We are a consumer brand that sells beginners' drones through general retailers, made for us under contract. We want a folding camera quadcopter that fits a jacket pocket or small bag, supplied ready to fly with our existing 2.4 GHz handset.

1. Volume is 100,000 a year. The aim is 28 US dollars ex works for the aircraft with its battery, without handset or packaging.
2. Folded, propellers included, it fits within 160 x 125 x 60 mm.
3. Flying mass is 130 g.
4. It runs on a 3.7 V pack, draws about 30 W at full thrust, and flies for 0.18 h (11 minutes) on a charge.
5. It opens and folds by hand in seconds without tools. It stays open in flight and closed in the bag.
6. The pilot can turn the camera in flight through 90°, from straight ahead to straight down, within 1.5 seconds. The camera must not touch a level floor at any angle.
7. It holds its place indoors, where there is no satellite signal.
8. Control and video reach 100 m in the open.
9. Our obstacle-sensing module plugs in on top. Its plan is 28.6 mm wide and 31.8 mm long, with corner radii of 12 mm in front and 7.5 mm behind. Its four pins stand in a row across it at 2.54 mm pitch, 23.5 mm behind its front edge. Without the module, the opening must be closed flush.
10. The customer changes the battery without tools and can't fit it the wrong way round. It charges outside the aircraft within 8 hours, on the micro-USB B lead that we already pack, and passes UN 38.3.
11. The customer can replace a damaged propeller with one small hand tool.
12. It is used dry, at 0 to 40 °C, indoors and in light wind.

# The design

**What the aircraft must carry**

At 130 g, each rotor hovers on 0.130 × 9.81 / 4 = 0.32 N. I estimate 6,500 rpm in hover and 8,400 rpm at full throttle. Thrust then rises by (8,400 / 6,500)² = 1.67, to 0.53 N a rotor. For handling, I take a finger's push of 5 N on the camera, toward its tilt axis. The bracket still has to be worked out for it.

**Decisions**

1. **Large rotors on folding arms.** A fixed frame 125 mm wide leaves room for 62 mm rotors. Ideal hover power goes as one over diameter, so they would need 2.2 times the power of 134.6 mm ones. I choose the large rotors. Front and rear axes stand 139.2 mm apart in plan, which leaves 4.6 mm between discs.

2. **Two hinge levels.** If all arms folded at one height, they would lie side by side. That adds at least a 12 mm arm to each flank, so 112 mm becomes 136 mm and breaks the limit. The front hinges therefore sit 19.6 mm above the rear ones. The rear arms fold forward by 111° first, then the front arms fold back by 103° over them. Long legs under the front motors and short stubs under the rear ones level the aircraft. Hinge axes are upright; rotor axes lean 5° toward the tail.

3. **Direct drive.** Size 1503 outrunners at 2,750 rpm/V give 60 / (2π × 2,750) = 3.5 mN m an ampere. Hover takes about 3.3 mN m and full throttle 3.3 × 1.67 = 5.5, against 6 continuous and 11 at the 3.2 A current limit. At full throttle the speed takes 8,400 / 2,750 = 3.05 V and the resistance 1.9 × 0.33 = 0.63 V, which just uses the 3.7 V. A gearbox would add parts and wear for torque that isn't needed. Each blade swings on its own shoulder screw, so it folds by hand and spin opens it.

4. **A hinge with no wires outside.** The arm's eye turns between the chassis floor and a 1.8 mm acetal retainer, with 0.1 mm of end play. A drum on the chassis enters from below, and a hollow trunnion runs in the retainer above. Three 0.7 mm motor wires rise through its 3 mm bore, so folding only twists them. A hinge pin through the middle would push the wires outside.

5. **A detent that presses on the stop.**
   - Load: at the current limit the motor reacts with 11 mN m. The rotor's lean adds 0.53 × sin 5° × 82 mm = 4 mN m. On the front left arm both act toward folding: 15 mN m.
   - Hold: the spring's rate is 80,000 × 0.4⁴ / (8 × 2.2³ × 6) = 4.0 N/mm. Squeezed by 1.7 mm, it gives 6.8 N. On the 42.5° nose at about 4 mm radius, that holds 6.8 × tan 42.5° × 4 = 25 mN m before friction. With the hinge's play taken up I estimate 5.7 N, which leaves 21 mN m.
   - The drum's notches lie 8° past the stops, so the plunger keeps pressing the arm on them and takes up play. Plungers are acetal and run dry.

6. **A camera that carries its own servo.** The price rules out a stabilised gimbal, with a motor, sensor and driver for each axis. One 2 g servo tilts the pod. It can't sit in the side cheeks: their hollow is 5.6 mm wide and the servo at least 8 mm. Widened outward, they would meet the folded rear motors; widened inward, they would take the same room from the pod. So the servo rides in the pod, and its horn is held in the right cheek. A 5 g pod, even with all its mass at the lens, needs 0.005 × 9.81 × 13.8 = 0.7 mN m; the servo gives 7 continuously and 20 at peak.

7. **Height set by the camera.** The pod sweeps a radius of 14.8 mm about an axis 17.6 mm over the floor, so 2.8 mm remains.

8. **A cell sized for full throttle.** Beginners fly hard: 30 W for 0.18 h is 5.4 Wh. A cell of 28 x 59 x 10 mm holds 1.8 Ah × 3.7 V = 6.66 Wh, which leaves 19%. A 1.5 Ah cell would leave 3%.
   - Its closed case is flame-retardant PC-ABS, with fuse, protection switch and charger inside.
   - A key on its underside stops it from going in upside down. A tongue under the case latches behind the belly's sill and frees at about 4 N, to be tested.
   - With all four bridges at their limit, the contacts carry 4 × 3.2 + 0.6 = 13.4 A; they are rated at 15 A.

9. **Thin ABS shells.** Walls are 1.0 to 1.2 mm. ABS weighs 1.05 g/cm³ against 1.2 for polycarbonate, which I keep for the nose lens and camera window. Slots under the nose and in the belly, and windows in the chassis, let air reach the boards.

10. **Sensing and radio.** A downward camera in the belly and a barometer hold position. The 31 mm aerial is a quarter wave at 2.4 GHz. It lies across the nose, 20 mm ahead of the flight board.

**Bought in**

Motors, servo, two camera modules, Wi-Fi video module, cell, thermistor, power contacts, switch, port socket, aerial, lamps, and all screws but the blades'.

**How the pieces are made**

- Chassis, top shell, belly and port covers, arms, arm covers, camera bracket, caps and pod, and button: injection-moulded ABS. At this volume the moulds pay, and they ask for even walls and draft. Both rear arms share one cover.
- Retainers and plungers: moulded acetal.
- Blades: moulded PA6, in two hands.
- Nose lens: moulded PC. Camera window: die-cut PC.
- Battery tray and lid: moulded PC-ABS V0, welded ultrasonically.
- Detent springs: coiled. Blade screws: cold headed, with rolled threads.
- Foam pieces: die cut. Both boards: reflowed.

**Order of assembly**

1. Screw a motor into each arm and lay its wires through the trunnion. Put in plunger and spring; the cover's wedge loads the spring as it closes.
2. Close the pod on camera and servo, lay it in its bracket and screw on the cheek caps.
3. Set the arms on the chassis and screw down the retainers.
4. Fit lamps, aerial and flight board; solder the wires from above. Put the battery plug in its hanger from below.
5. Screw on the camera bracket and the video board. Plug in all leads while top and belly are open, then close the belly.
6. Stand the lens in its groove and the button on its switch. Screw on the top shell from below and snap in the port cover.
7. Screw on the blades. Solder cell and thermistor to the battery board, lay them in the tray, weld on the lid and slide the battery in.

For service, with the battery out, four screws through the belly free the top shell and open the flight board.

**Check against the brief**

1. Price: not costed. Quotes for all pieces and assembly must be set against the 28 dollars before moulds are ordered. Hand-folded arms, one-axis tilt and the shared rear cover serve it.
2. Folded size: met, at about 142 x 112 x 53 mm.
3. Mass: missed. I estimate 149 g, which cuts full thrust from 1.67 to 1.46 times the weight. A smaller cell is the first saving, at the cost of the full-throttle margin. But 1.5 Ah instead of 1.8 takes only about 29 × 0.3 / 1.8 = 5 g off the 29 g cell. Before any mould is ordered, the other 14 g must come off too, or the buyer must accept 149 g.
4. Power: met by calculation, (4 × 1.9 + 0.6) × 3.7 = 30 W. Duration: met in hover. With 2.76 V at each motor, 130 g takes (4 × 1.2 × 2.76 + 0.6 × 3.7) × 0.18 = 2.8 Wh, and 149 g about 3.4, of the cell's 6.66. At full thrust, 6.66 / 30 = 0.22 h counts the whole nominal charge; what the cell gives at 8 A and 0 °C isn't shown and has to be measured.
5. Folding by hand is met: 25 / 87.5 = 0.3 N at the motor, before friction, starts an arm moving, and the spring's further squeeze raises that to only about 0.4 N. Staying open in flight is met by calculation, 21 mN m against 15. Staying closed in a bag and wear are to be tested.
6. Camera: travel and time are met, 90° in 1 s. Because the rotors lean, the nose hovers 5° low, and a travel of 0 to 90° below the frame's level would miss straight ahead by 5°. So the servo's travel runs from 5° above that level to 85° below it, which in hover is straight ahead to straight down. The nose's underside stays 15.5 mm from the tilt axis, outside the pod's sweep of 14.8 mm, and the pod's leads only twist, by 85° at most. Floor clearance is 2.8 mm as built; I estimate 1.2 mm once the hinges settle, to be tested.
7. Holding position: to be tested.
8. Range: to be tested. The receiver must also suit the existing handset, whose protocol the buyer has still to give.
9. Module: met. The well leaves 0.15 mm a side at its floor, and the cover follows the roof.
10. Battery: tool-free change and key are met. Charging at 0.3 A takes 6 h plus the taper, about 6.5 h, to be tested. That is slow but within the limit. UN 38.3 is to be tested.
11. Propeller: met, with a 1.5 mm hexagon key. The screws need thread-locker, so spare blades must be packed with coated screws, which aren't listed yet.
12. Temperature and hold in light wind: to be tested.

The brief sets no drop height, and hard falls are a weak spot. A blow on one front foot reaches the retainer almost ninefold, (92.8 + 5.8) / (5.4 + 5.8). This stays open: the buyer must name a drop height, and retainer, screws and arm root be worked out for it before release.

The model doesn't yet have the saving named in check 3: it still shows the 149 g aircraft, and where the other 14 g can come off has still to be worked out.

design.py (build123d, millimetres) builds the pieces and their assembly, and ends with product, the parts list, where each made piece names the folder of its shop programs. Its other words: bodies: what moves as one, the first standing still; joins: how the copies of a body hold; joints: a tree, each at 0 in the pose drawn; after: joints that move first; holds_by: the pair that keeps a setting, or hand, or load; stops: copies that meet at the end of a range; followers: pushed along until they touch; springs: their two ends; cables: drawn only; order: each copy with the way it comes from, and how far; show: about six seconds of the product at work; comes_out: pulls right out; limbs: a latch, tab or flap that bends as part of its piece; yearly: how many are made in a year; spec: the ratings, loads, sizes and flows of such a product; drives: what moves each axis; tools: tool points with their payload; balances: it walks, flies, swims or balances. Part 1 of 3:

FILE: design.py
"""Folding camera quadcopter. The nose points to -y, the aircraft's left side is +x."""

import math
from functools import cache

from build123d import *


# The fuselage's heights count from a datum this far above the feet
STANCE = 2.5
LIFT = Pos(0, 0, STANCE)

# Mouldings and their screws
WALL, SKIN, ARM_WALL, COVER_T, DRAFT = 1.0, 1.12, 1.0, 1.0, 0.7
SEAM = 0.05
BODY_SCREW = dict(d=1.7, head=3.2, high=1.4, pilot=1.35, clear=2.0, boss=3.6, sink=4.1)
SMALL_SCREW = dict(d=1.4, head=2.7, high=1.15, pilot=1.1, clear=1.7, boss=3.0, sink=3.3)

# Top shell: the crown is a profile (y, z) swung about a line under the aircraft
CROWN_AXIS_Z = -28
CROWN = [(-84, 45.6), (-70, 49.5), (-55, 50.6), (-41, 50.3), (-22, 49), (-2, 47.6), (18, 45.4), (34, 42.4), (47, 38.7), (56, 35.3)]
SPINE = [(2, 46.7), (18, 45.6), (34, 43.1), (47, 39.6), (56, 36.4)]
SPINE_HALF, DECK_STEP = 13.3, 0.7
# Half outlines, from the middle of the nose to the middle of the tail
DECK = [(0, -70.3), (24.3, -64.3), (25.7, -42), (25.8, -17.5), (17.6, -8.6), (15.8, 45.4), (0, 47.2)]
SKIRT = [(0, -77.8, 10), (28.9, -71.9, 10), (30.8, -42, 10), (30.8, -18.7, 10), (20.7, -8.8, 10), (19.2, 48.4, 10), (0, 52.4, 10)]
SHOULDER = [(0, -77.3, 41), (28.4, -71.4, 40.8), (30.4, -42, 37.8), (30.4, -19, 37.8), (20.1, -9.5, 40.8), (18.2, 46.4, 35.6), (0, 49.2, 35.6)]
BEVEL = [(0, -77, 52), (22.4, -73, 46.6), (23.4, -42, 48.4), (24.4, -16, 46.2), (17.4, -8, 47), (14.8, 45.6, 40.6), (0, 47.6, 42)]
NOSE_SEAM_Z, SHOULDER_SEAM_Z, WAIST_SEAM_Z, HAUNCH_SEAM_Z = 39.5, 36.2, 24, 16.5
NOSE_Y, SHOULDER_Y, NECK_Y, STEP_Y, TAIL_Y = -71.6, -42, -10, 15, 47.5
HAUNCH = [(14, 10.5), (24, 21.1), (30.6, 22.3), (30.6, 36.3), (17.6, 49.3), (14, 49.3)]  # the pods over the rear hinges, blended into the flanks
HAUNCH_TOP_Z, RAMP_TOP_Z = 21.3, 27.6
PORT_HALF, PORT_FRONT, PORT_REAR, PORT_RADII = 14.3, -41, -9.2, (12, 7.5)
PORT_FLOOR_Z, PORT_LEG_Y, PORT_LEG_WIDE, PORT_LEG_SWING, PORT_CATCH_Z = 43.6, -19.4, 4, 3.5, 38.4
BUTTON_Y, BUTTON_D, BUTTON_TOP_Z, BUTTON_SEAT_Z, BUTTON_PLAY, BUTTON_TRAVEL = -2.3, 8.6, 48.1, 45.5, 0.35, 0.25

# Nose lens
LENS_TIP_Y, LENS_SWEEP, LENS_THICK, LENS_PITCH = -78.4, 14.5, 1.4, 1.8

# Chassis
NOSE_FLOOR_Z, SHOULDER_FLOOR_Z, FLOOR, KEEL_Z = 32.3, 27.9, 1.2, 8.3
SHOULDER_PLAN = [(0, -79.7), (28.5, -72.3), (30.5, SHOULDER_Y), (30.5, -20.2), (20.4, -17.2), (20.4, NECK_Y + WALL)]
BAY_HALF, BAY_OUTER, BAY_ROOF_Z, GUIDE_PLAY, GUIDE_Z = 15.9, 17.17, 22.9, 0.13, 18.5
HAUNCH_FLOOR = [(16.5, 10), (19.6, 10), (30.6, 21), (30.6, 36.3), (19.4, TAIL_Y), (16.5, TAIL_Y)]
SCOOP = [(9.6, WAIST_SEAM_Z + 0.5), (9.9, 22), (STEP_Y - 0.4, 14.5), (STEP_Y + 1, 14.5), (STEP_Y + 1, WAIST_SEAM_Z + 0.5)]
SHELL_SCREWS = [(x, y, z) for half, y, z in ((13.5, -44.5, 41), (8.5, 42.6, 33)) for x in (-half, half)]  # where cup and boss meet
BELLY_FRONT_SCREWS, BELLY_BOSS_Z = [(-14.6, -23.4), (14.6, -23.4)], 22
BRACKET_SCREWS = [(-6.5, -47), (6.5, -47)]
# Air to the board: middle, half width, ends and level of each window
CHASSIS_WINDOWS = [(0, 6.5, -38.4, -25.5, SHOULDER_FLOOR_Z), (-11.2, 3.2, -32.2, -26.4, SHOULDER_FLOOR_Z), (11.2, 3.2, -32.2, -26.4, SHOULDER_FLOOR_Z), (0, 14.4, -19.6, -11.8, SHOULDER_FLOOR_Z),
                   (0, 14.2, -7.6, 3.6, BAY_ROOF_Z), (0, 14.2, 7.8, 19.3, BAY_ROOF_Z), (0, 13, 21.5, 32.4, BAY_ROOF_Z), (0, 4.2, 34.4, 44, BAY_ROOF_Z)]
NOSE_SLOTS = [(x, -67.5 if abs(x) < 10 else -66, -53) for x in (-12, -7.2, -2.4, 2.4, 7.2, 12)]  # air inlets over the camera
LAMPS, LAMP_Y, LAMP_Z = (-13, 13), -66.5, 38.4
AERIAL_Y, AERIAL_Z, AERIAL_LONG, AERIAL_D, AERIAL_POSTS = -60, 43, 31, 0.8, (-9.6, 9.6)

# Belly cover
BELLY_Z, BELLY_FRONT_Y, BELLY_FLARE = 4.5, -50.6, (24.6, 20.4, 18)
BELLY_PLAN = [(19.2, BELLY_FRONT_Y), (19.7, NECK_Y), (17, TAIL_Y)]
FLOW_Y, VIDEO_Y, VIDEO_Z, VIDEO_T, VIDEO_SCREWS = -35, -35.7, 12.95, 0.8, [(-9, -35), (9, -35)]
VIDEO_HALF, VIDEO_HALF_LONG, CAMERA_SOCKET_X, LINK_SOCKET, VIDEO_SOCKET_H = 11, 9.2, 5.5, (-2.4, -42.7), 1.6
RAIL_X, RAIL_RAMP = 11, 30

# Arms. Stations are (distance from the hinge, half width, top, bevel), heights from the eye's underside
ROTOR_LEAN = 5
EYE_R, EYE_H, ROOT_HALF, ARM_HALF, ARM_BEVEL, CUP_R = 5.8, 6.6, 5.5, 6, 1.7, 10
FRONT = dict(hinge=(23.2, -34.4, 29.15), angle=-20.4, fold=103, reach=87.5, rim=8.2, step=(24, 31), under=(-1.4, -1.3), knee=8.5, top=10.2, sense=1)
REAR = dict(hinge=(23.2, 32, 9.55), angle=30, fold=-111, reach=84, rim=2.1, step=(23.5, 31), under=(-3.6, -7), knee=6, top=4.6, sense=-1)
# Leg and stub: their heading from the arm, then distance from the motor, offset, half depth, half width and corner radius at root and tip
LEG, STUB = (-40, (5, 1.1, 4, 5.2, 3.6), (6.8, 0.1, 1.8, 3.2, 1.6)), (0, (7.2, 0, 1.4, 2.7, 1.1), (7.2, 0, 1.1, 2.4, 0.9))
COVER_SCREWS = (37, 66)
TRUNNION_D, TRUNNION_BORE, EYE_WALL, DRUM_R, DRUM_H = 5, 3, 1.3, 4.38, 3.2
# Retainers bridge the eye between two screws, with a tab in a notch of the inner wall. The eye has 0.1 of end play
RETAINER_T, RETAINER_GAP, RETAINER_R, RETAINER_SCREW, TAB_SCREW = 1.8, 0.05, 5.4, (-3.1, 8.5), (-5.8, -8.6)
RETAINER_EDGE, TAB_EDGE, TAB_ENDS, RETAINER_END, SHELL_PRESS_X = -5.9, -7.15, (-10.1, -0.6), 10.4, 3.9

# Detents: a plunger in each arm bears on the chassis's drum. Its notches lie past the stops, so it presses the arm on them
NOTCH_HALF, NOTCH_DEEP, NOTCH_PAST, NOTCH_ROUND, NOSE_ANGLE, NOSE_FLAT, NOSE_LEAD = 1.25, 0.8, 8, 0.5, 42.5, 0.15, 0.45
PLUNGER_HALF, PLUNGER_BACK, PLUNGER_STROKE, SPRING_Z, WIRE_LANE, ROOT_ROOF_Z = 1.3, 11.6, 1, 2.7, 3.07, 4.65
TIED_GUIDE_T, FREE_GUIDE_T, LANE_WIDE = 1.1, 1.7, 1.1  # the plunger's guide beside the wires has no ties to the wall, so it is thicker
FREE_GUIDE_BACK = PLUNGER_HALF + 0.1 + FREE_GUIDE_T
KEEPER_FACE, KEEPER_PLAY, WEDGE_T, WEDGE_RAMP = 4.9, 0.6, 1.85, 1.25  # the keeper lets the plunger follow play and wear
SPRING = dict(wire=0.4, outer=2.6, active_coils=6, free_length=7.6, fitted_length=5.9)
SPRING_SEAT = PLUNGER_BACK + SPRING["fitted_length"]

# Motors and blades, heights from the rim of the arm's cup
BELL_D, BELL_LOW, CAN_TOP, BELL_TOP, SHAFT_D = 18, 0.3, 5.7, 7.6, 1.5
MOTOR_SEAT, MOTOR_BASE_D, MOTOR_PCD, STATOR_D, STATOR_Z, STATOR_STACK, BELL_BOSS_Z = -2.2, 16, 10, 15, 1.1, 3, 5.3
BLADE_PIVOT, BLADE_EYE_D, BLADE_EYE_H, BLADE_PLAY = 5.3, 5.8, 4.3, 0.1
SHOULDER_D, SHOULDER_H, BLADE_SCREW_HEAD, BLADE_THREAD = 2.4, 3.4, 3.8, 2.2
RUN_OUT_D, RUN_OUT_H, MOTOR_SCREW_HEAD = 1.7, 0.45, 4
# Blade sections: radius from the pivot, leading edge (y, z), trailing edge (y, z), thickness
BLADE = [(1.9, 1.7, 2.6, -1.7, 1.7, 2.0), (5.5, 3.5, 3.3, -4.2, 0.8, 1.6), (11, 5.3, 4, -6.7, 0.2, 1.25), (19, 6.4, 4.1, -8.4, -0.8, 1.05), (28, 6.3, 3.3, -8.8, -1, 0.95),
         (37, 5.8, 2.4, -8.3, -0.6, 0.9), (46, 4.9, 1.7, -6.9, 0.1, 0.85), (55, 3.5, 1.4, -4.8, 0.7, 0.8), (62, 2.2, 1.3, -2.4, 1, 0.7)]
BLADE_EDGE, BLADE_CAMBER = 0.45, 0.04
BLADE_SWING = (-129.7, 135.8)  # from radial, back and forth until its root meets the other blade's eye
# Each rotor: its arm, side, hand (1 turns anticlockwise seen from above), the hub's heading and both blades' headings
ROTORS = {"front left": (FRONT, 1, -1, 131, (39, -138)), "front right": (FRONT, -1, 1, 173, (-111, 48)),
          "rear left": (REAR, 1, 1, 197, (148, 9)), "rear right": (REAR, -1, -1, 184, (-82, 123))}

# Camera. The pod's own z is its line of sight, its own y is up
TILT_Y, TILT_Z, TILT = -64.6, 15.1, 24
TILT_UP, TILT_DOWN = -TILT - ROTOR_LEAN, 90 - TILT - ROTOR_LEAN  # from the drawn pose; the nose hovers low by the rotors' lean
CHEEK_IN, CHEEK_OUT, CHEEK_R, BRACKET_REAR_Y, CHEEK_SCREW, CAP_SEAT = 18.4, 26, 9.7, -51, (22.2, 5.4), 1.4
POD_HALF, POD_R, POD_FACE, POD_JOURNAL = 18, 9.5, 13, 6.6
POD_SECTIONS = [(0, POD_HALF, POD_R, 2), (6.3, 16.4, 9.3, 3.6), (11.8, 14.5, 8.3, 5), (POD_FACE, 13.4, 7, 4.6)]  # distance, half width, half height, corner
LENS_X, LENS_RING_D, LENS_RING_H, WINDOW_D, WINDOW_T = 6.6, 11.4, 0.8, 8.6, 0.5
BROW_SLOT = (0.6, 9.8, 8, 0.45)  # its ends across the pod, its distance from the axis, its depth
CAMERA_BACK = POD_FACE - 6.6
POD_SCREWS = [(14, 4.6), (-14.4, -5.75)]
SERVO = dict(length=16, wide=8, ahead=11.3, inner=1.4, outer=-12.4)

# Battery and boards
PACK_HALF, PACK_LOW, PACK_HIGH, PACK_FRONT, PACK_REAR, PACK_WALL, PACK_LEAD = 15.6, 9.3, 22.7, -19.5, 52, 1, 1
# The latch is a tongue under the closed case, which stops it. Its hook stands 1 behind the belly's sill and frees at about 4 N
LATCH_HALF, LATCH_LOW, LATCH_T, LATCH_ROOT_Y, LATCH_SWING, GRIP_Y = 7, 5.75, 1.5, 32.5, 5.9, 58
CATCH_HALF, CATCH_DEEP, CATCH_Y, CATCH_LONG, SILL_LONG = 4, 1, 47, 2.8, 2
PLUG_Y, LATCH_PLAY, KEY_HALF, KEY_H = PACK_FRONT - 0.4, 0.2, 0.7, 1.5
HANGER_HALF, BRACE_T, BRACE_KNEE, BRACE_TOE = 7.8, 1.2, (-26, 23.5), 1.5  # a brace at each edge of the plug's hanger runs on to the video board's post
CELL, CELL_GAP, TAB_X, TAB_WIDE, TAB_T, TAB_Z, TAB_FOLD = (28, 59, 10), 2.8, 8, 4, 0.2, 1.2, 3
PACK_BOARD_Y, PACK_BOARD, PLUG_Z, USB_AT, BLADE_PITCH = -13.3, (28.8, 11.2, 1), 16, (-9.2, 1.6), 4
THERMISTOR_AT, THERMISTOR_PADS = (-10, 4), [(-10.7, 4.5), (-9.3, 4.5)]
BOARD_HALF, BOARD_FRONT, BOARD_REAR, BOARD_Z, BOARD_T = 14, -40, 38.5, 33.5, 0.8
BOARD_SCREWS = [(x, y) for y in (-37, 35.5) for x in (-11, 11)]
SOCKET_Y, BARO_AT, SWITCH_H, SWITCH_D = -17.5, (0, -11.5), 12, 3.5
PAD_X, PHASE_PADS = 12.5, {"front": (-31.2, -27.5, -23.8), "rear": (23, 26.7, 30.4)}
SUPPLY_PAD, LAMP_PADS, AERIAL_PLUG = (2.6, -28.2), [(1.3, -32), (3.7, -32)], (2.5, 35.6)
SERVO_PLUG, VIDEO_PLUG = (4.2, -36.8), (-3.6, -36.8)
FOAM_SIDE, FOAM_T = 7, 2.5
BARO_COVER_SIDE, BARO_COVER_T = 5, 4


def lean(height, angle=DRAFT):
    return abs(height) * math.tan(math.radians(angle))


def both(half):
    """A half outline, completed with its mirror image."""
    return [*half, *[(-p[0], *p[1:]) for p in half[::-1] if p[0]]]


def inset(points, by):
    """A polygon with each side moved inward."""
    turn = math.copysign(1, sum(a[0] * b[1] - b[0] * a[1] for a, b in zip(points, [*points[1:], points[0]])))
    moved = []
    for k, p in enumerate(points):
        a, b = (Vector(v[0] - u[0], v[1] - u[1]).normalized() for u, v in ((points[k - 1], p), (p, points[(k + 1) % len(points)])))
        shift = Vector(-a.Y - b.Y, a.X + b.X) * (turn * by / (1 + a.dot(b)))
        moved.append((p[0] + shift.X, p[1] + shift.Y, *p[2:]))
    return moved


def rectangle(x0, x1, y0, y1):
    return [(x0, y0), (x1, y0), (x1, y1), (x0, y1)]


def polygon(points, z=0, radius=0):
    wire = Wire.make_polygon([(p[0], p[1], z) for p in points])
    return wire.fillet_2d(radius, wire.vertices()) if radius else wire


def ruled(*wires):
    return Solid.make_loft(list(wires), ruled=True)


def block(x0, x1, y0, y1, z0, z1):
    return Solid.make_box(abs(x1 - x0), abs(y1 - y0), abs(z1 - z0), Plane((min(x0, x1), min(y0, y1), min(z0, z1))))


def prism(points, z0, z1, draft=DRAFT, radius=0):
    """A polygon raised from z0 to z1, narrowing by its draft on the way."""
    by = lean(z1 - z0, draft)
    return ruled(polygon(points, z0, radius), polygon(inset(points, by), z1, radius and radius - by))


def rib(x0, x1, y0, y1, z0, z1, draft=0.6):
    return prism(rectangle(x0, x1, y0, y1), z0, z1, draft)


def post(at, d, z0, z1, draft=0.6):
    """A boss or core pin, d across at z0, narrowing toward z1."""
    plane = Plane((at[0], at[1], z0), x_dir=(1, 0, 0), z_dir=(0, 0, z1 - z0))
    return Solid.make_cone(d / 2, d / 2 - lean(z1 - z0, draft), abs(z1 - z0), plane) if draft else Solid.make_cylinder(d / 2, abs(z1 - z0), plane)


def rod(at, d, z0, z1):
    return post(at, d, z0, z1, 0)


def turned(profile, at=(0, 0)):
    """An (r, z) outline revolved about an upright axis."""
    return Pos(at[0], at[1]) * Solid.revolve(Face(Wire.make_polygon([(r, 0, z) for r, z in profile])), 360, Axis.Z)


def pilot(at, screw, z0, z1):
    """A thread-forming screw's hole, from its mouth at z0, with a lead-in."""
    r, way = screw["pilot"] / 2, math.copysign(1, z1 - z0)
    return turned([(0, z0 - way * 0.3), (r + 0.2, z0 - way * 0.3), (r + 0.2, z0), (r, z0 + way * 0.3), (r - lean(z1 - z0, 0.5), z1), (0, z1)], at)


def along_x(profile, x0=-60, x1=60):
    """A (y, z) outline drawn across the aircraft."""
    return Solid.extrude(Face(Wire.make_polygon([(x0, y, z) for y, z in profile])), (x1 - x0, 0, 0))


def along_y(profile, y0=-40, y1=40):
    """An (x, z) outline drawn along y."""
    return Solid.extrude(Face(Wire.make_polygon([(x, y0, z) for x, z in profile])), (0, y1 - y0, 0))


def paired(*solids):
    return [*solids, *[s.mirror(Plane.YZ) for s in solids]]


def common(first, *others):
    for other in others:
        first = Compound((first & other).solids())
    return first


def less(first, *others):
    return Compound(Compound(first.solids()).cut(*others).solids())


def joined(first, *others):
    return Compound(Compound(first.solids()).fuse(*others).solids())


# ---------------------------------------------------------------- top shell

def swung(profile, drop):
    """All that lies under a crown."""
    line = Edge.make_spline([Vector(0, y, z - drop) for y, z in profile])
    corners = [line @ 1, (0, profile[-1][0], CROWN_AXIS_Z), (0, profile[0][0], CROWN_AXIS_Z), line @ 0]
    face = Face(Wire([line, *[Edge.make_line(a, b) for a, b in zip(corners, corners[1:])]]))
    axis = Axis((0, 0, CROWN_AXIS_Z), (0, 1, 0))
    return Solid.revolve(face.rotate(axis, -70), 140, axis)


@cache
def crown(drop=0):
    return swung(CROWN, drop)


def ring(half, wall, z=None, ahead=0):
    """A closed outline with an arc at nose and tail; ahead draws the nose out."""
    p = [Vector(q[0], q[1], q[2] - 0.41 * wall if z is None else z) for q in inset(both(half), wall)]
    n = len(half) - 1
    if ahead:
        p[0] += Vector(0, -ahead, 0)
        for a, b in ((1, 2), (-1, -2)):
            p[a] += (p[a] - p[b]).normalized() * ahead
    sides = [Edge.make_line(p[k], p[k + 1]) for k in (*range(1, n - 1), *range(n + 1, 2 * n - 1))]
    return Wire([Edge.make_three_point_arc(p[-1], p[0], p[1]), *sides[:n - 2], Edge.make_three_point_arc(*p[n - 1:n + 2]), *sides[n - 2:]])


def haunch(wall):
    """The pod over the left rear hinge, with the ramp that blends it into the flank."""
    plan, top = inset(HAUNCH, wall * SKIN / WALL), HAUNCH_TOP_Z - wall
    plan = [(min(x, 14) if k in (0, len(plan) - 1) else x, y) for k, (x, y) in enumerate(plan)]
    ramp = [Wire.make_polygon([(x, y, z) for x, z in ((12, 8), (33, 8), (33, top - 0.5), (26.5 - wall / 2, top), (21 - wall / 2, high - wall), (12, high - wall + 0.6))])
            for y, high in ((STEP_Y, HAUNCH_TOP_Z - 0.25), (51, RAMP_TOP_Z))]
    return common(prism(inset(plan, -lean(HAUNCH_SEAM_Z - 11, 1.5)), 11, 32, 1.5), ruled(*ramp))


@cache
def canopy(wall=0):
    """The top shell's outer body, or what lies a wall inside it, which is open at the nose."""
    ahead = 5 if wall else 0
    skin = wall * SKIN / WALL
    sides = ruled(ring(SKIRT, skin, 10, ahead), ring(SHOULDER, skin, None, ahead), ring(BEVEL, wall, None, ahead), ring(BEVEL, wall + 0.2, 58, ahead))
    deck = common(ruled(ring(DECK, wall - 2, 34), ring(DECK, wall + 1.2, 54)), crown(skin))
    body = common(sides, joined(crown(wall + DECK_STEP), deck))
    return joined(body, *paired(haunch(wall)))


def spine(wall=0):
    """The raised panel along the back, or what lies a wall inside it."""
    plan = inset(both([(SPINE_HALF + 3, 4), (SPINE_HALF + 2.2, 52)]), wall)
    return common(swung(SPINE, wall), prism(plan, 36, 48, 12), ruled(ring(DECK, wall - 1.5, 34), ring(DECK, wall + 1.7, 54)))


def below_seam(lift=0):
    """All that lies under the joint of top shell and chassis."""
    line = [(-95, NOSE_SEAM_Z), (NOSE_Y - 2, NOSE_SEAM_Z), (SHOULDER_Y, SHOULDER_SEAM_Z), (NECK_Y + 0.6, SHOULDER_SEAM_Z), (NECK_Y + 1.3, WAIST_SEAM_Z),
            (STEP_Y, WAIST_SEAM_Z), (STEP_Y + 0.4, HAUNCH_SEAM_Z), (80, HAUNCH_SEAM_Z)]
    return along_x([(-95, -20), *[(y + 0.6 * lift, z + lift) for y, z in line], (80, -20)])


def port_outline(grow, z):
    wire = polygon(inset(rectangle(-PORT_HALF, PORT_HALF, PORT_FRONT, PORT_REAR), -grow), z)
    for k, radius in enumerate(PORT_RADII):
        wire = wire.fillet_2d(radius + grow, wire.vertices().group_by(Axis.Y)[-k])
    return wire


def port_well(grow, low):
    """The well of the obstacle module, widening upward."""
    return ruled(port_outline(grow, low), port_outline(grow + lean(54 - low), 54))


def tail_gate():
    half = BAY_OUTER + SEAM
    return along_y([(-half - 0.3, 8), (half + 0.3, 8), (half, WAIST_SEAM_Z + 0.1), (-half, WAIST_SEAM_Z + 0.1)], 44, 60)


def lens_slab(front, back, low=25, high=55):
    """A plate swept back to both sides of the nose, between two depths behind the lens's face."""
    face = [(x, LENS_TIP_Y + lean(x, LENS_SWEEP)) for x in (-34, 0, 34)]
    return prism([(x, y + front) for x, y in face] + [(x, y + back) for x, y in face[::-1]], low, high, 0)


@cache
def make_top_shell():
    with BuildPart() as shell:
        add(canopy())
        add(spine())
        add(canopy(WALL), mode=Mode.SUBTRACT)
        add(spine(SKIN), mode=Mode.SUBTRACT)
        add(below_seam(), mode=Mode.SUBTRACT)
        add(tail_gate(), mode=Mode.SUBTRACT)
        # Well for the obstacle module, with catches for the cover's legs and windows for these, its socket and the plugs
        inside = crown(WALL / 2)
        add(common(ruled(port_outline(1.1, PORT_FLOOR_Z - 1), port_outline(1.25, 53)), inside))
        add(common(rod((0, BUTTON_Y), BUTTON_D + 2.2, BUTTON_SEAT_Z, 52), inside))
        add(paired(common(rib(PORT_HALF + 0.12, PORT_HALF + 1.55, PORT_LEG_Y - 2.6, PORT_LEG_Y + 2.6, 49, PORT_CATCH_Z), crown(DECK_STEP + 0.2))))
        add(port_well(0.15, PORT_FLOOR_Z), mode=Mode.SUBTRACT)
        windows = [(5.7, PORT_FRONT + 2.5, SOCKET_Y - 4), (11, PORT_FRONT + 8.5, SOCKET_Y - 5.5), (5.7, SOCKET_Y - 1.8, SOCKET_Y + 1.8), (5.7, SOCKET_Y + 4, PORT_REAR - 2)]
        add([block(-half, half, y0, y1, 41, 45) for half, y0, y1 in windows], mode=Mode.SUBTRACT)
        # The legs swing aft as the cover is lifted at its notch
        window = block(PORT_HALF - 2.3, PORT_HALF + 1, PORT_LEG_Y - PORT_LEG_WIDE / 2 - 0.3, PORT_LEG_Y + PORT_LEG_WIDE / 2 + PORT_LEG_SWING, 41, 44)
        add(paired(common(window, ruled(port_outline(0.11, 41), port_outline(0.145, 44)))), mode=Mode.SUBTRACT)
        bore = BUTTON_D / 2 + 0.2
        add(turned([(0, 44), (bore + 0.4, 44), (bore + 0.4, BUTTON_SEAT_Z), (bore, BUTTON_SEAT_Z + 0.4), (bore, 52), (0, 52)], (0, BUTTON_Y)), mode=Mode.SUBTRACT)
        # Ribs that bear on the retainers' outer rims
        for arm in (FRONT, REAR):
            x, y, z = arm["hinge"]
            low = z + EYE_H + RETAINER_GAP + RETAINER_T + SEAM
            add(paired(common(rib(x + SHELL_PRESS_X - 0.65, x + SHELL_PRESS_X + 0.65, y - 2.5, y + 2.5, low + 6, low), canopy(WALL / 2))))
        # Screw bosses and the ribs that back the lens
        under_margin = crown(DECK_STEP + 0.3)
        for x, y, z in SHELL_SCREWS:
            add(common(post((x, y), BODY_SCREW["boss"] + 0.2, 52, z), under_margin if y < 0 else swung(SPINE, WALL / 2)))
            add(pilot((x, y), BODY_SCREW, z, z + (6.8 if y < 0 else 6.2)), mode=Mode.SUBTRACT)
        for x in (-7, 7):
            add(less(common(rib(x - 0.6, x + 0.6, -77, -72.5, 50, 43), under_margin), lens_slab(-5, LENS_THICK + 0.1)))
    return shell.part


@cache
def make_port_cover():
    catch = PORT_CATCH_Z
    with BuildPart() as cover:
        add(common(ruled(port_outline(0.1, 41), port_outline(-0.05, 53)), crown()))
        add(crown(1), mode=Mode.SUBTRACT)
        add(block(-4.5, 4.5, PORT_REAR - 0.6, PORT_REAR + 1, 44, 52), mode=Mode.SUBTRACT)  # notch for a fingernail
        # Four feet and two snap legs, whose barbs are ramped both ways
        for at in both([(7.5, PORT_FRONT + 6), (8.5, PORT_REAR - 5)]):
            add(common(post(at, 1.4, 52, PORT_FLOOR_Z), crown(0.5)))
        leg = [(PORT_HALF - 1.1, 49), (PORT_HALF - 0.95, catch - 1.7), (PORT_HALF - 0.2, catch - 1.7), (PORT_HALF + 0.11, catch - 0.7), (PORT_HALF + 0.01, 49)]
        add(paired(common(along_y(leg, PORT_LEG_Y - 3, PORT_LEG_Y + 3), rib(10, 18, PORT_LEG_Y - PORT_LEG_WIDE / 2, PORT_LEG_Y + PORT_LEG_WIDE / 2, 50, catch - 2), crown(0.3))))
        barb = [(PORT_HALF - 0.3, catch - 1.65), (PORT_HALF + 0.7, catch - 0.7), (PORT_HALF + 0.7, catch - 0.5), (PORT_HALF, catch + 0.2), (PORT_HALF - 0.3, catch + 0.2)]
        add(paired(along_y(barb, PORT_LEG_Y - 1.5, PORT_LEG_Y + 1.5)))
    return cover.part


@cache
def make_button():
    """Its socket goes over the switch's plunger, which holds it upright until the shell is on."""
    r, socket, foot = BUTTON_D / 2, SWITCH_D / 2 + 0.03, BOARD_Z + BOARD_T + SWITCH_H + 0.02
    flange, mouth = BUTTON_SEAT_Z - BUTTON_PLAY, foot - 3.2
    with BuildPart() as button:
        add(turned([(0, BUTTON_TOP_Z - 0.2), (r - 1.4, BUTTON_TOP_Z - 0.15), (r - 1, BUTTON_TOP_Z), (r - 0.35, BUTTON_TOP_Z), (r - 0.05, BUTTON_TOP_Z - 0.35), (r, flange), (r + 0.9, flange), (r + 0.92, flange - 0.9),
                    (socket + 1.05, flange - 0.9), (socket + 1, mouth), (socket + 0.33, mouth), (socket + 0.03, mouth + 0.3), (socket, foot), (0, foot)]))
    return button.part


@cache
def make_nose_lens():
    foot = NOSE_FLOOR_Z + FLOOR + SEAM
    with BuildPart() as lens:
        add(common(lens_slab(0, LENS_THICK, foot), canopy(WALL + 0.12)))
        # Prisms: crossed grooves in the face
        for side in (1, -1):
            face = Plane((0, LENS_TIP_Y, 0), x_dir=(side, lean(1, LENS_SWEEP), 0), z_dir=(0, 0, 1)).location
            ways = [face * prism([(s - 0.5, -0.1 * side), (s + 0.5, -0.1 * side), (s, 0.3 * side)], 30, 50, 0) for s in (LENS_PITCH * k for k in range(1, 15))]
            add(ways, mode=Mode.SUBTRACT)
        for z in (foot + 1.9 + LENS_PITCH * k for k in range(5)):
            add(ruled(*[Wire.make_polygon([(x, LENS_TIP_Y + lean(x, LENS_SWEEP) + y, z + h) for y, h in ((-0.1, -0.45), (0.25, 0), (-0.1, 0.45))]) for x in (-30, 0, 30)]), mode=Mode.SUBTRACT)
    return lens.part


# ---------------------------------------------------------------- chassis and belly

def hinge_point(arm, local):
    """A point of the left hinge's retainer, in plan. Its +y points away from the folded arm."""
    return (arm["hinge"][0] + local[0], arm["hinge"][1] - arm["sense"] * local[1])


def swing_room(arm):
    """What the left arm's root sweeps; its two end faces are the stops."""
    x, y, z = arm["hinge"]
    first, last = sorted((arm["angle"], arm["angle"] + arm["fold"]))
    half = ROOT_HALF + 0.03
    spot = lambda a, s, t: (x + s * math.cos(math.radians(a)) - t * math.sin(math.radians(a)), y + s * math.sin(math.radians(a)) + t * math.cos(math.radians(a)))
    fan = [spot(first, 0, -half), spot(first, 40, -half), spot((first + last) / 2, 60, 0), spot(last, 40, half), spot(last, 0, half)]
    return joined(prism(fan, z - SEAM, z + 9, 0), post((x, y), 2 * EYE_R + 0.6, z + 9, z - SEAM, 0.6))


def drum(arm):
    """The left hinge's lower journal, notched for the plunger in the open and the folded arm."""
    r, past = DRUM_R, math.copysign(NOTCH_PAST, arm["fold"])
    rim, floor = math.sqrt(r ** 2 - NOTCH_HALF ** 2), r - NOTCH_DEEP
    half = [(floor, 0.35), (2 * rim - floor, 2 * NOTCH_HALF - 0.35)]
    notch = [*[(s, -t) for s, t in half], *half[::-1]]

    def section(z, by):
        with BuildSketch(mode=Mode.PRIVATE) as plan:
            Circle(r - by)
            with Locations(*[Rot(0, 0, a) for a in (arm["angle"] - past, arm["angle"] + arm["fold"] + past)]):
                Polygon(*inset(notch, -by), align=None, mode=Mode.SUBTRACT)
            ends = [v for e in plan.edges().filter_by(GeomType.LINE) for v in e.vertices()]
            fillet([v for v in ends if math.hypot(v.X, v.Y) > r - by - 0.01], NOTCH_ROUND - by)
        return Pos(0, 0, z) * plan.sketch.face().outer_wire()

    with BuildPart() as journal:
        add(ruled(section(-0.4, 0), section(DRUM_H - 0.3, 0.03), section(DRUM_H, 0.3)))
        add(post((0, 0), 2 * r - 3.56, DRUM_H, -0.4, 0.8), mode=Mode.SUBTRACT)
    return journal.part


def floor_line(lift=0):
    return [(-95, NOSE_FLOOR_Z + lift), (NOSE_Y + 1, NOSE_FLOOR_Z + lift), (BRACKET_REAR_Y, SHOULDER_FLOOR_Z + lift), (NECK_Y + 5, SHOULDER_FLOOR_Z + lift)]


def under_floor(lift=0):
    return along_x([(-95, -20), *floor_line(lift), (NECK_Y + 5, -20)])


def bay(grow=0):
    """The battery's tunnel, open below."""
    plan = both([(19.2, NECK_Y - 3), (18.6, 7), (BAY_HALF + 0.17, 8.5), (BAY_HALF + 0.17, TAIL_Y + 3)])
    return prism(inset(plan, -grow), KEEL_Z - 2, BAY_ROOF_Z + grow, 0.6)


def tab_notch(arm):
    """The notch in the left inner wall that keys a retainer's tab; the rear motor's wires rise through it too."""
    y0, y1 = sorted(hinge_point(arm, (0, v))[1] for v in TAB_ENDS)
    seat = arm["hinge"][2] + EYE_H + RETAINER_GAP
    return prism(rectangle(14.6, 19.5, y0 - SEAM, y1 + SEAM), seat, seat + 9, -3)


def shell_cup(x, y, z, grow):
    """A cup that rises from the floor to a boss of the top shell; the screw's head lies in it."""
    low = SHOULDER_FLOOR_Z if y < 0 else BAY_ROOF_Z
    return post((x, y), BODY_SCREW["sink"] + 0.15 + 2 * grow, low - 1 + 1.4 * grow, z - 1 + grow)


@cache
def make_chassis():
    floor_top, keel_top = SHOULDER_FLOOR_Z + FLOOR, KEEL_Z + FLOOR
    with BuildPart() as chassis:
        # Shoulders: a tray that rises to the nose, where only a kerb stands before the lens
        add(common(prism(both(SHOULDER_PLAN), SHOULDER_FLOOR_Z - 1, 41), below_seam(-SEAM)))
        add(under_floor(), mode=Mode.SUBTRACT)
        room = inset(both([*SHOULDER_PLAN[:3], (30.5, SHOULDER_Y + 3), (40, SHOULDER_Y + 3), (40, 5)]), WALL + 0.1)
        add(less(prism(room, 42, 26), under_floor(FLOOR)), mode=Mode.SUBTRACT)
        add(prism(rectangle(-27.2, 27.2, -85, -68), 42, NOSE_FLOOR_Z + FLOOR + 1), mode=Mode.SUBTRACT)
        add(less(common(lens_slab(-0.1, 3), block(-27.1, 27.1, -85, -66, 30, 42)), under_floor(FLOOR)), mode=Mode.SUBTRACT)
        # Waist: deck and side walls of the battery bay
        with BuildPart(mode=Mode.PRIVATE) as waist:
            add(prism(both([(20.5, NECK_Y), (19.7, STEP_Y - 0.1), (BAY_OUTER, STEP_Y - 0.1), (BAY_OUTER, TAIL_Y)]), KEEL_Z, WAIST_SEAM_Z - SEAM, 0.6))
            add(paired(prism(HAUNCH_FLOOR, KEEL_Z, keel_top)))
            add(bay(), mode=Mode.SUBTRACT)
            add(paired(common(along_x(SCOOP, 10, 22), rib(BAY_OUTER - 0.1, 30, 0, 30, 26, 12))), mode=Mode.SUBTRACT)
            # Lead-in at the roof's edge, and tapered guides that centre the battery's nose before it meets the plug
            add(along_x([(TAIL_Y - 1.3, BAY_ROOF_Z - 0.05), (TAIL_Y, BAY_ROOF_Z + 0.5), (TAIL_Y, BAY_ROOF_Z - 0.05)], 0.05 - BAY_HALF, BAY_HALF - 0.05), mode=Mode.SUBTRACT)
            guide = [(PACK_HALF + GUIDE_PLAY, NECK_Y + 0.3), (PACK_HALF + GUIDE_PLAY, 0), (BAY_HALF + 0.1, 8.8)]
            add(paired(prism([*guide, *[(x + 1.3, y) for x, y in guide[::-1]]], BAY_ROOF_Z + 0.3, GUIDE_Z, 0.55)))
        add(waist.part)
        add(ruled(*[polygon(rectangle(-half, half, y, y + WALL + 0.05), z) for half, y, z in ((20.25, NECK_Y + 0.06, BAY_ROOF_Z + 0.3), (20.15, NECK_Y - 0.06, SHOULDER_FLOOR_Z + 0.5))]))
        add(less(block(-35, 35, SHOULDER_Y - 3, -15, floor_top, 40), block(-26, 26, -50, -10, 20, 45)) & joined(*paired(swing_room(FRONT))), mode=Mode.SUBTRACT)  # the front arms' openings
        # Hinge seats: inner walls, stops, pillars and drums
        inner_wall = less(rib(15.8, 17.1, -46.9, NECK_Y + WALL - 0.1, floor_top - 0.4, SHOULDER_SEAM_Z + 1), prism(rectangle(10, 22, -22.5, 0), SHOULDER_SEAM_Z - 0.4, 40, -1),
                          prism(rectangle(10, 22, -55, -35.6), SHOULDER_SEAM_Z - 0.4, 40, -1))
        seats = {
            "front": [inner_wall, rib(16.5, 20.33, -16.2, -14.4, floor_top - 0.4, floor_top + 4),
                      prism([(29.7, -47), (30.1, -47), (30.1, -40.5), (28.7, -40.5), (28.7, -44)], floor_top - 0.4, SHOULDER_SEAM_Z - 0.4)],
            "rear": [prism([(30.5, 36.3), (19.4, TAIL_Y - 0.1), (16.6, TAIL_Y - 0.1), (16.6, TAIL_Y - 1.35), (18.8, TAIL_Y - 1.35), (29.6, 35.45)], keel_top - 0.4, HAUNCH_SEAM_Z - SEAM),
                     rib(18.5, 20.9, STEP_Y - 2, STEP_Y - 0.2, keel_top - 0.4, keel_top + 4)]}
        for name, arm in (("front", FRONT), ("rear", REAR)):
            x, y, z = arm["hinge"]
            top, screw, tab_screw = z + EYE_H + RETAINER_GAP, hinge_point(arm, RETAINER_SCREW), hinge_point(arm, TAB_SCREW)
            heel = rib(16.6, screw[0], screw[1] - 0.7, screw[1] + 0.7, z - 0.5, top)
            pillars = [post(screw, BODY_SCREW["boss"] + 0.2, z - 0.5, top), heel, less(post(tab_screw, SMALL_SCREW["boss"] + 0.15, z - 0.5, top), bay(0.02))]
            add(paired(less(joined(*seats[name], *pillars), swing_room(arm))))
            add(paired(Pos(x, y, z) * drum(arm)))
            add(paired(tab_notch(arm)), mode=Mode.SUBTRACT)
            add(paired(pilot(screw, BODY_SCREW, top, z + (0 if arm is FRONT else 2.6)), pilot(tab_screw, SMALL_SCREW, top, top - 4.4)), mode=Mode.SUBTRACT)
        add(paired(pilot(hinge_point(REAR, RETAINER_SCREW), BODY_SCREW, KEEL_Z, REAR["hinge"][2] + 2.7)), mode=Mode.SUBTRACT)
        # Bosses for both boards, top shell, belly and camera bracket
        for x, y in BOARD_SCREWS:
            low = (floor_top if y < 0 else WAIST_SEAM_Z) - 0.4
            add(post((x, y), SMALL_SCREW["boss"] + 0.3, low, BOARD_Z))
            add(pilot((x, y), SMALL_SCREW, BOARD_Z, max(low + 0.3, BOARD_Z - 5.4)), mode=Mode.SUBTRACT)
        for at in VIDEO_SCREWS:
            add(post(at, SMALL_SCREW["boss"] + 0.2, SHOULDER_FLOOR_Z + 0.4, VIDEO_Z + VIDEO_T, 0.5))
            add(pilot(at, SMALL_SCREW, VIDEO_Z + VIDEO_T, VIDEO_Z + 6.2), mode=Mode.SUBTRACT)
        add(rib(-3.5, 3.5, BUTTON_Y + 7.3, BUTTON_Y + 8.7, WAIST_SEAM_Z - 0.4, BOARD_Z))  # backs the board near the switch
        for x, y, z in SHELL_SCREWS:
            add(shell_cup(x, y, z, 1))
            add(turned([(1.95, z - 0.2), (2.95, z - 0.2), (2.9, z + 0.9), (2.2, z + 0.9), (1.95, z + 0.6)], (x, y)))
            add([shell_cup(x, y, z, 0), rod((x, y), BODY_SCREW["clear"], z - 2, z + 0.5)], mode=Mode.SUBTRACT)
        for at, low in [*[(p, BELLY_BOSS_Z) for p in BELLY_FRONT_SCREWS], *[(p, TILT_Z + CHEEK_R) for p in BRACKET_SCREWS]]:
            add(post(at, BODY_SCREW["boss"] + 0.1, SHOULDER_FLOOR_Z + 0.4, low))
            add(pilot(at, BODY_SCREW, low, floor_top + 0.2 if low > BELLY_BOSS_Z else SHOULDER_FLOOR_Z + 0.2), mode=Mode.SUBTRACT)
        # Braced hanger of the battery plug, wire slot, windows, forks for the aerial, lamp cradles and lens ribs
        add(less(rib(-HANGER_HALF, HANGER_HALF, PLUG_Y - 3.17, PLUG_Y - 1.53, SHOULDER_FLOOR_Z + 0.4, PLUG_Z - 2.5, 0.55), prism(rectangle(-4.12, 4.12, -30, -15), 10, PLUG_Z + 2.05, 0.6)))
        toe_y = VIDEO_SCREWS[1][1]
        brace = along_x([(PLUG_Y, floor_top), (PLUG_Y - 2.6, PLUG_Z - 1), BRACE_KNEE, (toe_y, SHOULDER_FLOOR_Z - BRACE_TOE), (toe_y, floor_top)])
        add(paired(common(brace, rib(HANGER_HALF - BRACE_T, HANGER_HALF, toe_y, PLUG_Y - 2.3, SHOULDER_FLOOR_Z + 0.4, PLUG_Z - 2.5, 0.55))))
        add(prism(rectangle(-4.5, 4.5, -44.4, -40.6), 27, 30, 0, 1), mode=Mode.SUBTRACT)
        add([prism(rectangle(x - 1.6, x + 1.6, y0, y1), 27, 34, 0, 1.4) for x, y0, y1 in NOSE_SLOTS], mode=Mode.SUBTRACT)
        for x in AERIAL_POSTS:
            fork = less(rib(x - 0.77, x + 0.77, AERIAL_Y - 1.85, AERIAL_Y + 1.85, 29.5, AERIAL_Z + 0.8, 0.5), under_floor(0.6))
            slot = [(AERIAL_D / 2 + 0.02, -AERIAL_D / 2), (AERIAL_D / 2 + 0.04, 0.4), (AERIAL_D / 2 + 0.5, 0.9)]
            add(less(fork, along_x([(AERIAL_Y + y, AERIAL_Z + z) for y, z in both(slot)])))
        add([prism(rectangle(x - half, x + half, y0, y1), z - 2, z + 2, 0, 2) for x, half, y0, y1, z in CHASSIS_WINDOWS], mode=Mode.SUBTRACT)
        for x in LAMPS:
            cradle = less(rib(x - 2.9, x + 2.9, LAMP_Y - 2.5, LAMP_Y - 1.1, 30, LAMP_Z + 1), under_floor(0.6))
            add(less(cradle, Pos(x, LAMP_Y, LAMP_Z) * Rot(90, 0, 0) * rod((0, 0), 3.06, -1, 5), block(x - 1.53, x + 1.53, LAMP_Y - 4, LAMP_Y, LAMP_Z, 45)))
        for x in (-20, -6, 6, 20):
            y = LENS_TIP_Y + lean(abs(x) + 0.65, LENS_SWEEP) + LENS_THICK + 0.1
            add(less(rib(x - 0.65, x + 0.65, y, y + 2.4, 31, NOSE_FLOOR_Z + 4), under_floor(0.6)))
    return chassis.part


def belly_body(wall=0):
    """The belly's outer body, or the room a wall inside it."""
    rings = [([(x - 3.6, y + dy) for (x, y), dy in zip(BELLY_PLAN, (2.5, 0, -1))], BELLY_Z + wall, wall * 0.6), (BELLY_PLAN, KEEL_Z - 0.8 + wall * 0.4, wall),
             ([(x, y + dy) for x, (_, y), dy in zip(BELLY_FLARE, BELLY_PLAN, (-0.3, 0, 0.3))], SHOULDER_FLOOR_Z + 1 + wall, wall)]
    return ruled(*[polygon(inset(both(plan), by), z, 2.4 - by) for plan, z, by in rings])


def belly_rim(lift=0):
    """All that lies over the belly's rim: high at the sides of the video bay, low under the battery and behind the camera."""
    line = [(-70, 12.5), (BELLY_FRONT_Y + 4.6, 12.5), (BELLY_FRONT_Y + 5.4, SHOULDER_FLOOR_Z), (NECK_Y - 1, SHOULDER_FLOOR_Z), (NECK_Y - 0.1, KEEL_Z), (70, KEEL_Z)]
    return along_x([(-70, 60), *[(y + lift * (0.6 if y > -20 else -0.6), z - SEAM + lift) for y, z in line], (70, 60)])


def belly_well(at, grow):
    return post(at, BODY_SCREW["sink"] + 0.4 + 2 * grow, BELLY_Z - 1 + 1.4 * grow, BELLY_BOSS_Z - 1 + grow)


@cache
def make_belly():
    floor_top, ear = BELLY_Z + 1, hinge_point(REAR, RETAINER_SCREW)
    with BuildPart() as belly:
        add(belly_body())
        add(belly_body(1), mode=Mode.SUBTRACT)
        add(belly_rim(), mode=Mode.SUBTRACT)
        add(paired(prism(rectangle(16.9, ear[0] + 2.3, ear[1] - 2.4, ear[1] + 2.4), KEEL_Z - SEAM, KEEL_Z - 1.25, 1, 1.2)))
        add(paired(rod(ear, BODY_SCREW["clear"], 5, 10)), mode=Mode.SUBTRACT)
        for at in BELLY_FRONT_SCREWS:
            add(common(belly_well(at, 1), belly_body(0.5)))
            add([belly_well(at, 0), rod(at, BODY_SCREW["clear"], 19, 24)], mode=Mode.SUBTRACT)
        sill = (TAIL_Y - 0.7, KEEL_Z - 0.15)
        ramp = along_x([(-30, 0), (-30, PACK_LOW - 0.1), (sill[0] - (PACK_LOW - 0.1 - sill[1]) / lean(1, RAIL_RAMP), PACK_LOW - 0.1), sill, (sill[0] - 1.2, 0)])
        add(paired(common(rib(RAIL_X - 0.5, RAIL_X + 0.5, NECK_Y - 2, TAIL_Y, floor_top - 0.4, PACK_LOW), ramp)))  # the battery's rails, ramped at the mouth
        add(paired(rib(12.3, 13.7, PACK_FRONT - 1.9, PACK_FRONT - 0.05, floor_top - 0.4, PACK_LOW + 4)))  # the battery's stops
        # Way for the battery's key and latch, and the sill that its hook drops behind
        striker = CATCH_Y + LATCH_PLAY
        add(prism(rectangle(-LATCH_HALF - 0.5, LATCH_HALF + 0.5, TAIL_Y - 4, TAIL_Y + 4), floor_top, KEEL_Z + 1, -3), mode=Mode.SUBTRACT)
        add(prism(both([(LATCH_HALF + 0.4, TAIL_Y - 2), (LATCH_HALF - 1.5, striker + SILL_LONG)]), floor_top, BELLY_Z, 0))
        add(block(-CATCH_HALF - 0.5, CATCH_HALF + 0.5, CATCH_Y - CATCH_LONG - 0.4, striker, BELLY_Z - 1, floor_top + 0.1), mode=Mode.SUBTRACT)
        add(rib(-3, 3, PLUG_Y - 2.95, PLUG_Y - 1.75, floor_top - 0.4, PLUG_Z - 2.05))  # keeps the plug in its hanger
        add([rod((x, y), BODY_SCREW["head"] + 0.5, BELLY_Z - 0.1, floor_top + 0.1) for x, y, _ in SHELL_SCREWS], mode=Mode.SUBTRACT)  # ways to the top shell's screws
        # Pocket and window of the flow camera, cooling slots
        add(less(rib(-5.2, 5.2, FLOW_Y - 5.2, FLOW_Y + 5.2, floor_top - 0.4, floor_top + 4), rib(-4.25, 4.25, FLOW_Y - 4.25, FLOW_Y + 4.25, 12, floor_top - 1)))
        add(prism(rectangle(-4.1, 4.1, FLOW_Y - 4.1, FLOW_Y + 4.1), floor_top + 3.1, floor_top + 4.1, -30), mode=Mode.SUBTRACT)  # its lead-in
        add(post((0, FLOW_Y), 6.4, BELLY_Z - 0.2, floor_top + 0.2, 30), mode=Mode.SUBTRACT)
        slots = [(x, y, y + 17.5) for x in (-8.5, -5.1, -1.7, 1.7, 5.1, 8.5) for y in (-19, 0.5, 20)] + [(x, -40, -30.5) for x in (-10.9, -7.6, 7.6, 10.9)]
        slots += [(x, y, y + 17.5) for x in (-13, 13) for y in (-19, 0.5)]
        add([prism(rectangle(x - 1.1, x + 1.1, y0, y1), BELLY_Z - 0.1, floor_top + 0.1, 0, 0.8) for x, y0, y1 in slots], mode=Mode.SUBTRACT)
    return belly.part


# ---------------------------------------------------------------- arms

def arm_place(arm, side):
    x, y, z = arm["hinge"]
    return LIFT * Location((side * x, y, z), 90 - side * (90 - arm["angle"]))


def motor_seat(arm, side=1):
    """The middle of the cup's rim in the arm's own frame, leaning aft; +x stays along the arm."""
    turn = Rot(0, 0, 90 - side * (90 - arm["angle"]))
    return Pos(arm["reach"], 0, arm["rim"]) * turn.inverse() * Rot(-ROTOR_LEAN, 0, 0) * turn


def underside(arm, lift=0):
    (s0, s1), (z1, z2), reach = arm["step"], arm["under"], arm["reach"]
    return [(s, z + lift) for s, z in ((-20, 0.2), (s0, 0.2), (s1, z1), (reach - CUP_R - 1, z2), (reach + 25, z2))]


def under_arm(arm, lift):
    return along_y([(-20, -50), *underside(arm, lift), (arm["reach"] + 25, -50)])


def arm_stations(arm):
    reach, cup = arm["reach"], arm["reach"] - CUP_R
    return [(0, ROOT_HALF, EYE_H, 0.15), (7, ROOT_HALF, EYE_H, 0.15), (12, ROOT_HALF, EYE_H, ARM_BEVEL - 0.65), (26, ROOT_HALF, EYE_H, ARM_BEVEL - 0.65),
            (33, ARM_HALF, arm["knee"], ARM_BEVEL - 0.3), (cup - 2, ARM_HALF, arm["top"], ARM_BEVEL), (cup + 1, ARM_HALF + 0.7, arm["top"], ARM_BEVEL + 0.5), (reach - 5, ARM_HALF + 2.4, arm["top"] - 1, ARM_BEVEL + 1)]


def beam(arm, wall=0):
    """The arm's beam, or its channel; it runs on below the rim."""
    sections = []
    for s, half, top, bevel in arm_stations(arm):
        slant = lambda z: half - wall - (z - 1.2) * lean(1, 1)
        knee, roof = top - bevel - 0.41 * wall, top - wall
        side = [(slant(-10), -10), (slant(knee), knee), (slant(knee) - (roof - knee) * (1 if bevel > 1 else 0.6) if not wall else slant(knee) - max(roof - knee, 0.3), roof if not wall else max(roof, knee + 0.3) if bevel > 1 else roof)]
        if wall and bevel < 1:
            side[1:] = [(slant(roof - 0.3), roof - 0.3), (slant(roof) - 0.3, roof)]
        sections.append(Wire.make_polygon([(s, y, z) for y, z in both(side)]))
    return ruled(*sections)


def cup_body(arm, wall=0):
    return post((arm["reach"], 0), 2 * (CUP_R - wall + lean(arm["under"][1] + 11, 1)), -10, 14, 1)


@cache
def arm_room(front, wall=ARM_WALL):
    """Channel, eye and the hollow under the motor's seat."""
    arm = FRONT if front else REAR
    seat = motor_seat(arm)
    over_seat = seat * post((0, 0), 2 * (CUP_R + 2.4 - ARM_WALL + wall) + 0.9, 16, MOTOR_SEAT - wall, 6.5)
    channel = less(joined(beam(arm, wall), cup_body(arm, wall)), over_seat)
    return joined(channel, post((0, 0), 2 * (EYE_R - wall * EYE_WALL / ARM_WALL + 0.03), -2, EYE_H - wall - 0.01, 0.6))


def motor_screw_spots():
    return [(MOTOR_PCD / 2 * math.cos(math.radians(a)), MOTOR_PCD / 2 * math.sin(math.radians(a))) for a in (0, 120, 240)]


def height_on(line, s):
    return next(z0 + (z1 - z0) * (s - s0) / (s1 - s0) for (s0, z0), (s1, z1) in zip(line, line[1:]) if s0 <= s <= s1)


def cover_level(arm, s):
    return height_on(underside(arm), s)


def roof_level(arm, s):
    return height_on([(at, top) for at, _, top, _ in arm_stations(arm)], s)

def root_ribs(arm):
    """In the root's channel: thick walls, ties and roof for the stops, and the plunger's guides and keeper, and the rib that backs the cover's wedge. The wires pass on one side."""
    roof, rim, side = EYE_H - ARM_WALL + 0.3, 0.2 + ARM_WALL, arm["sense"]
    front, back, guide = KEEPER_FACE + 0.2, PLUNGER_BACK, PLUNGER_HALF + 0.1
    seat = SPRING_SEAT + WEDGE_T + SEAM
    bore = post((0, 0), 2 * (EYE_R - EYE_WALL + 0.06), -2, EYE_H, 0.6)
    walls = ((side, 0.6, back + 4, FREE_GUIDE_BACK + LANE_WIDE), (side, back + 3, seat + 1.45, 3.7), (-side, 0.6, back + 1.5, 3.7))
    ribs = [less(rib(s0, s1, k * face, k * 4.8, roof, rim), bore) for k, s0, s1, face in walls]
    ribs += [less(rib(s0, s1, -side * (guide + 0.5), -side * 4.2, roof, rim + 0.1), bore) for s0, s1 in ((1.5, 6.9), (8.4, 9.7), (11.2, 12.5))]
    ribs += [rib(front - 0.25, back + 1, k * guide, k * (guide + thick), roof, rim) for k, thick in ((side, FREE_GUIDE_T), (-side, TIED_GUIDE_T))]
    ribs += [rib(front - 0.3, back + 1.45, -side * 4.7, side * (guide + 0.5), roof, ROOT_ROOF_Z), common(rib(-6, front, -side * 4.75, 0, roof, ROOT_ROOF_Z), joined(bore, block(0, front, -6, 6, 0, EYE_H)))]
    return [*ribs, rib(KEEPER_FACE - 1.2, KEEPER_FACE, -0.85, 0.85, roof, DRUM_H + 0.4), rib(seat - 0.03, seat + 1.45, -side * 4.8, side * 1.7, roof, rim)]


@cache
def make_left_arm(front):
    arm = FRONT if front else REAR
    seat = motor_seat(arm)
    with BuildPart() as part:
        add(less(joined(beam(arm), cup_body(arm)), under_arm(arm, ARM_WALL)))
        add(post((0, 0), 2 * EYE_R, 0, EYE_H, 0.6))
        add(seat * turned([(0, 0), (CUP_R + 0.3, 0), (CUP_R + 2.4, 16), (0, 16)]), mode=Mode.SUBTRACT)
        add(seat * post((0, 0), MOTOR_BASE_D + 1.2, 1, MOTOR_SEAT, 6.5), mode=Mode.SUBTRACT)
        add(arm_room(front), mode=Mode.SUBTRACT)
        # Ribs of the root and the hollow trunnion
        add(root_ribs(arm))
        top = EYE_H + RETAINER_GAP + RETAINER_T
        add(turned([(0, EYE_H - 0.3), (TRUNNION_D / 2, EYE_H - 0.3), (TRUNNION_D / 2, top - 0.3), (TRUNNION_D / 2 - 0.3, top), (0, top)]))
        add(turned([(0, 4), (TRUNNION_BORE / 2 + 0.7, 4), (TRUNNION_BORE / 2 + 0.7, EYE_H - ARM_WALL - 0.1), (TRUNNION_BORE / 2, EYE_H - 0.3), (TRUNNION_BORE / 2, top + 1), (0, top + 1)]), mode=Mode.SUBTRACT)
        # Holes for the motor's screws, shaft and leads; bosses for the cover
        for spot, d in [*[(p, 1.95) for p in motor_screw_spots()], ((0, 0), 4.4), ((-5.9, 0), 3.4)]:
            at = (seat * Pos(*spot, MOTOR_SEAT - ARM_WALL / 2)).position
            add(rod((at.X, at.Y), d, at.Z - 1, at.Z + 1), mode=Mode.SUBTRACT)
        for s in COVER_SCREWS:
            low = cover_level(arm, s) + 2.5
            add(common(post((s, 0), SMALL_SCREW["boss"] + 0.1, 12, low), beam(arm, ARM_WALL / 2)))
            add(pilot((s, 0), SMALL_SCREW, low, roof_level(arm, s) - ARM_WALL - 0.1), mode=Mode.SUBTRACT)
    return part.part


def make_front_left_arm():
    return make_left_arm(True)


def make_rear_left_arm():
    return make_left_arm(False)


@cache
def make_right_arm(front):
    with BuildPart() as part:
        add(make_left_arm(front))
        mirror(about=Plane.XZ, mode=Mode.REPLACE)
    return part.part


def make_front_right_arm():
    return make_right_arm(True)


def make_rear_right_arm():
    return make_right_arm(False)


def foot(arm, wall=0):
    """The front arm's leg, or its core; the rear arm's stub."""
    turn, root, tip = LEG if arm is FRONT else STUB
    ends = [(root, arm["under"][1] + 0.4 + 1.2 * wall), (tip, -arm["hinge"][2] - STANCE + 1.3 * wall)]
    return Location((arm["reach"], 0, 0), turn) * ruled(*[polygon(inset(rectangle(out - deep, out + deep, off - wide, off + wide), wall), z, r - wall) for (out, off, deep, wide, r), z in ends])


def cover_cup(arm, s, grow):
    level = cover_level(arm, s)
    return post((s, 0), SMALL_SCREW["sink"] + 2.1 * grow, level - 1 + 1.55 * grow, level + 1.5 + grow, 1)


@cache
def make_arm_cover(front):
    arm = FRONT if front else REAR
    with BuildPart() as cover:
        half = [(s, w) for s, w, _, _ in arm_stations(arm)]
        plan = joined(prism([*half, *[(s, -w) for s, w in half[::-1]]], 3, -9, 0), rod((arm["reach"], 0), 2 * CUP_R, -9, 3))
        add(less(common(plan, under_arm(arm, ARM_WALL)), under_arm(arm, ARM_WALL - COVER_T), rod((0, 0), 2 * EYE_R + 0.3, -2, 4), block(-1, 3.9, -8, 8, -2, 4)))
        add(foot(arm))
        if front:
            add(foot(arm, COVER_T), mode=Mode.SUBTRACT)
        # Screw cups, and lips that locate it in the channel
        for s in COVER_SCREWS:
            add(cover_cup(arm, s, 1))
            add([cover_cup(arm, s, 0), rod((s, 0), SMALL_SCREW["clear"], -12, 6)], mode=Mode.SUBTRACT)
        # The detent's spring is laid in unloaded; this wedge squeezes it as the cover goes on, and is its seat
        back, knee = SPRING_SEAT + WEDGE_T, SPRING_Z + SPRING["outer"] / 2 + 0.05
        wedge = along_y([(SPRING_SEAT - 0.03, 0.7), (SPRING_SEAT, knee), (SPRING_SEAT + WEDGE_RAMP, knee + WEDGE_RAMP), (back - 0.03, knee + WEDGE_RAMP), (back + 0.015, 0.7)])
        add(common(wedge, rib(SPRING_SEAT - 1, back + 1, -1.4, 1.4, 0.5, EYE_H)))
        lips = [(21.1, 23.5, ROOT_HALF, 1.9), (59, arm["reach"] - 2, ARM_HALF, 3.2) if front else (49.5, 54.5, ARM_HALF, 1.9)]  # the long ones stiffen the leg's root
        for s0, s1, w, high in lips:
            level = cover_level(arm, (s0 + s1) / 2)
            add([rib(s0, s1, k * (w - ARM_WALL - 1.3), k * (w - ARM_WALL - 0.1), level + 0.5, level + high, 1.5) for k in (1, -1)])
    return cover.part


def make_front_left_cover():
    return make_arm_cover(True)


@cache
def make_front_right_cover():
    with BuildPart() as cover:
        add(make_arm_cover(True))
        mirror(about=Plane.XZ, mode=Mode.REPLACE)
    return cover.part


def make_rear_arm_cover():
    return make_arm_cover(False)
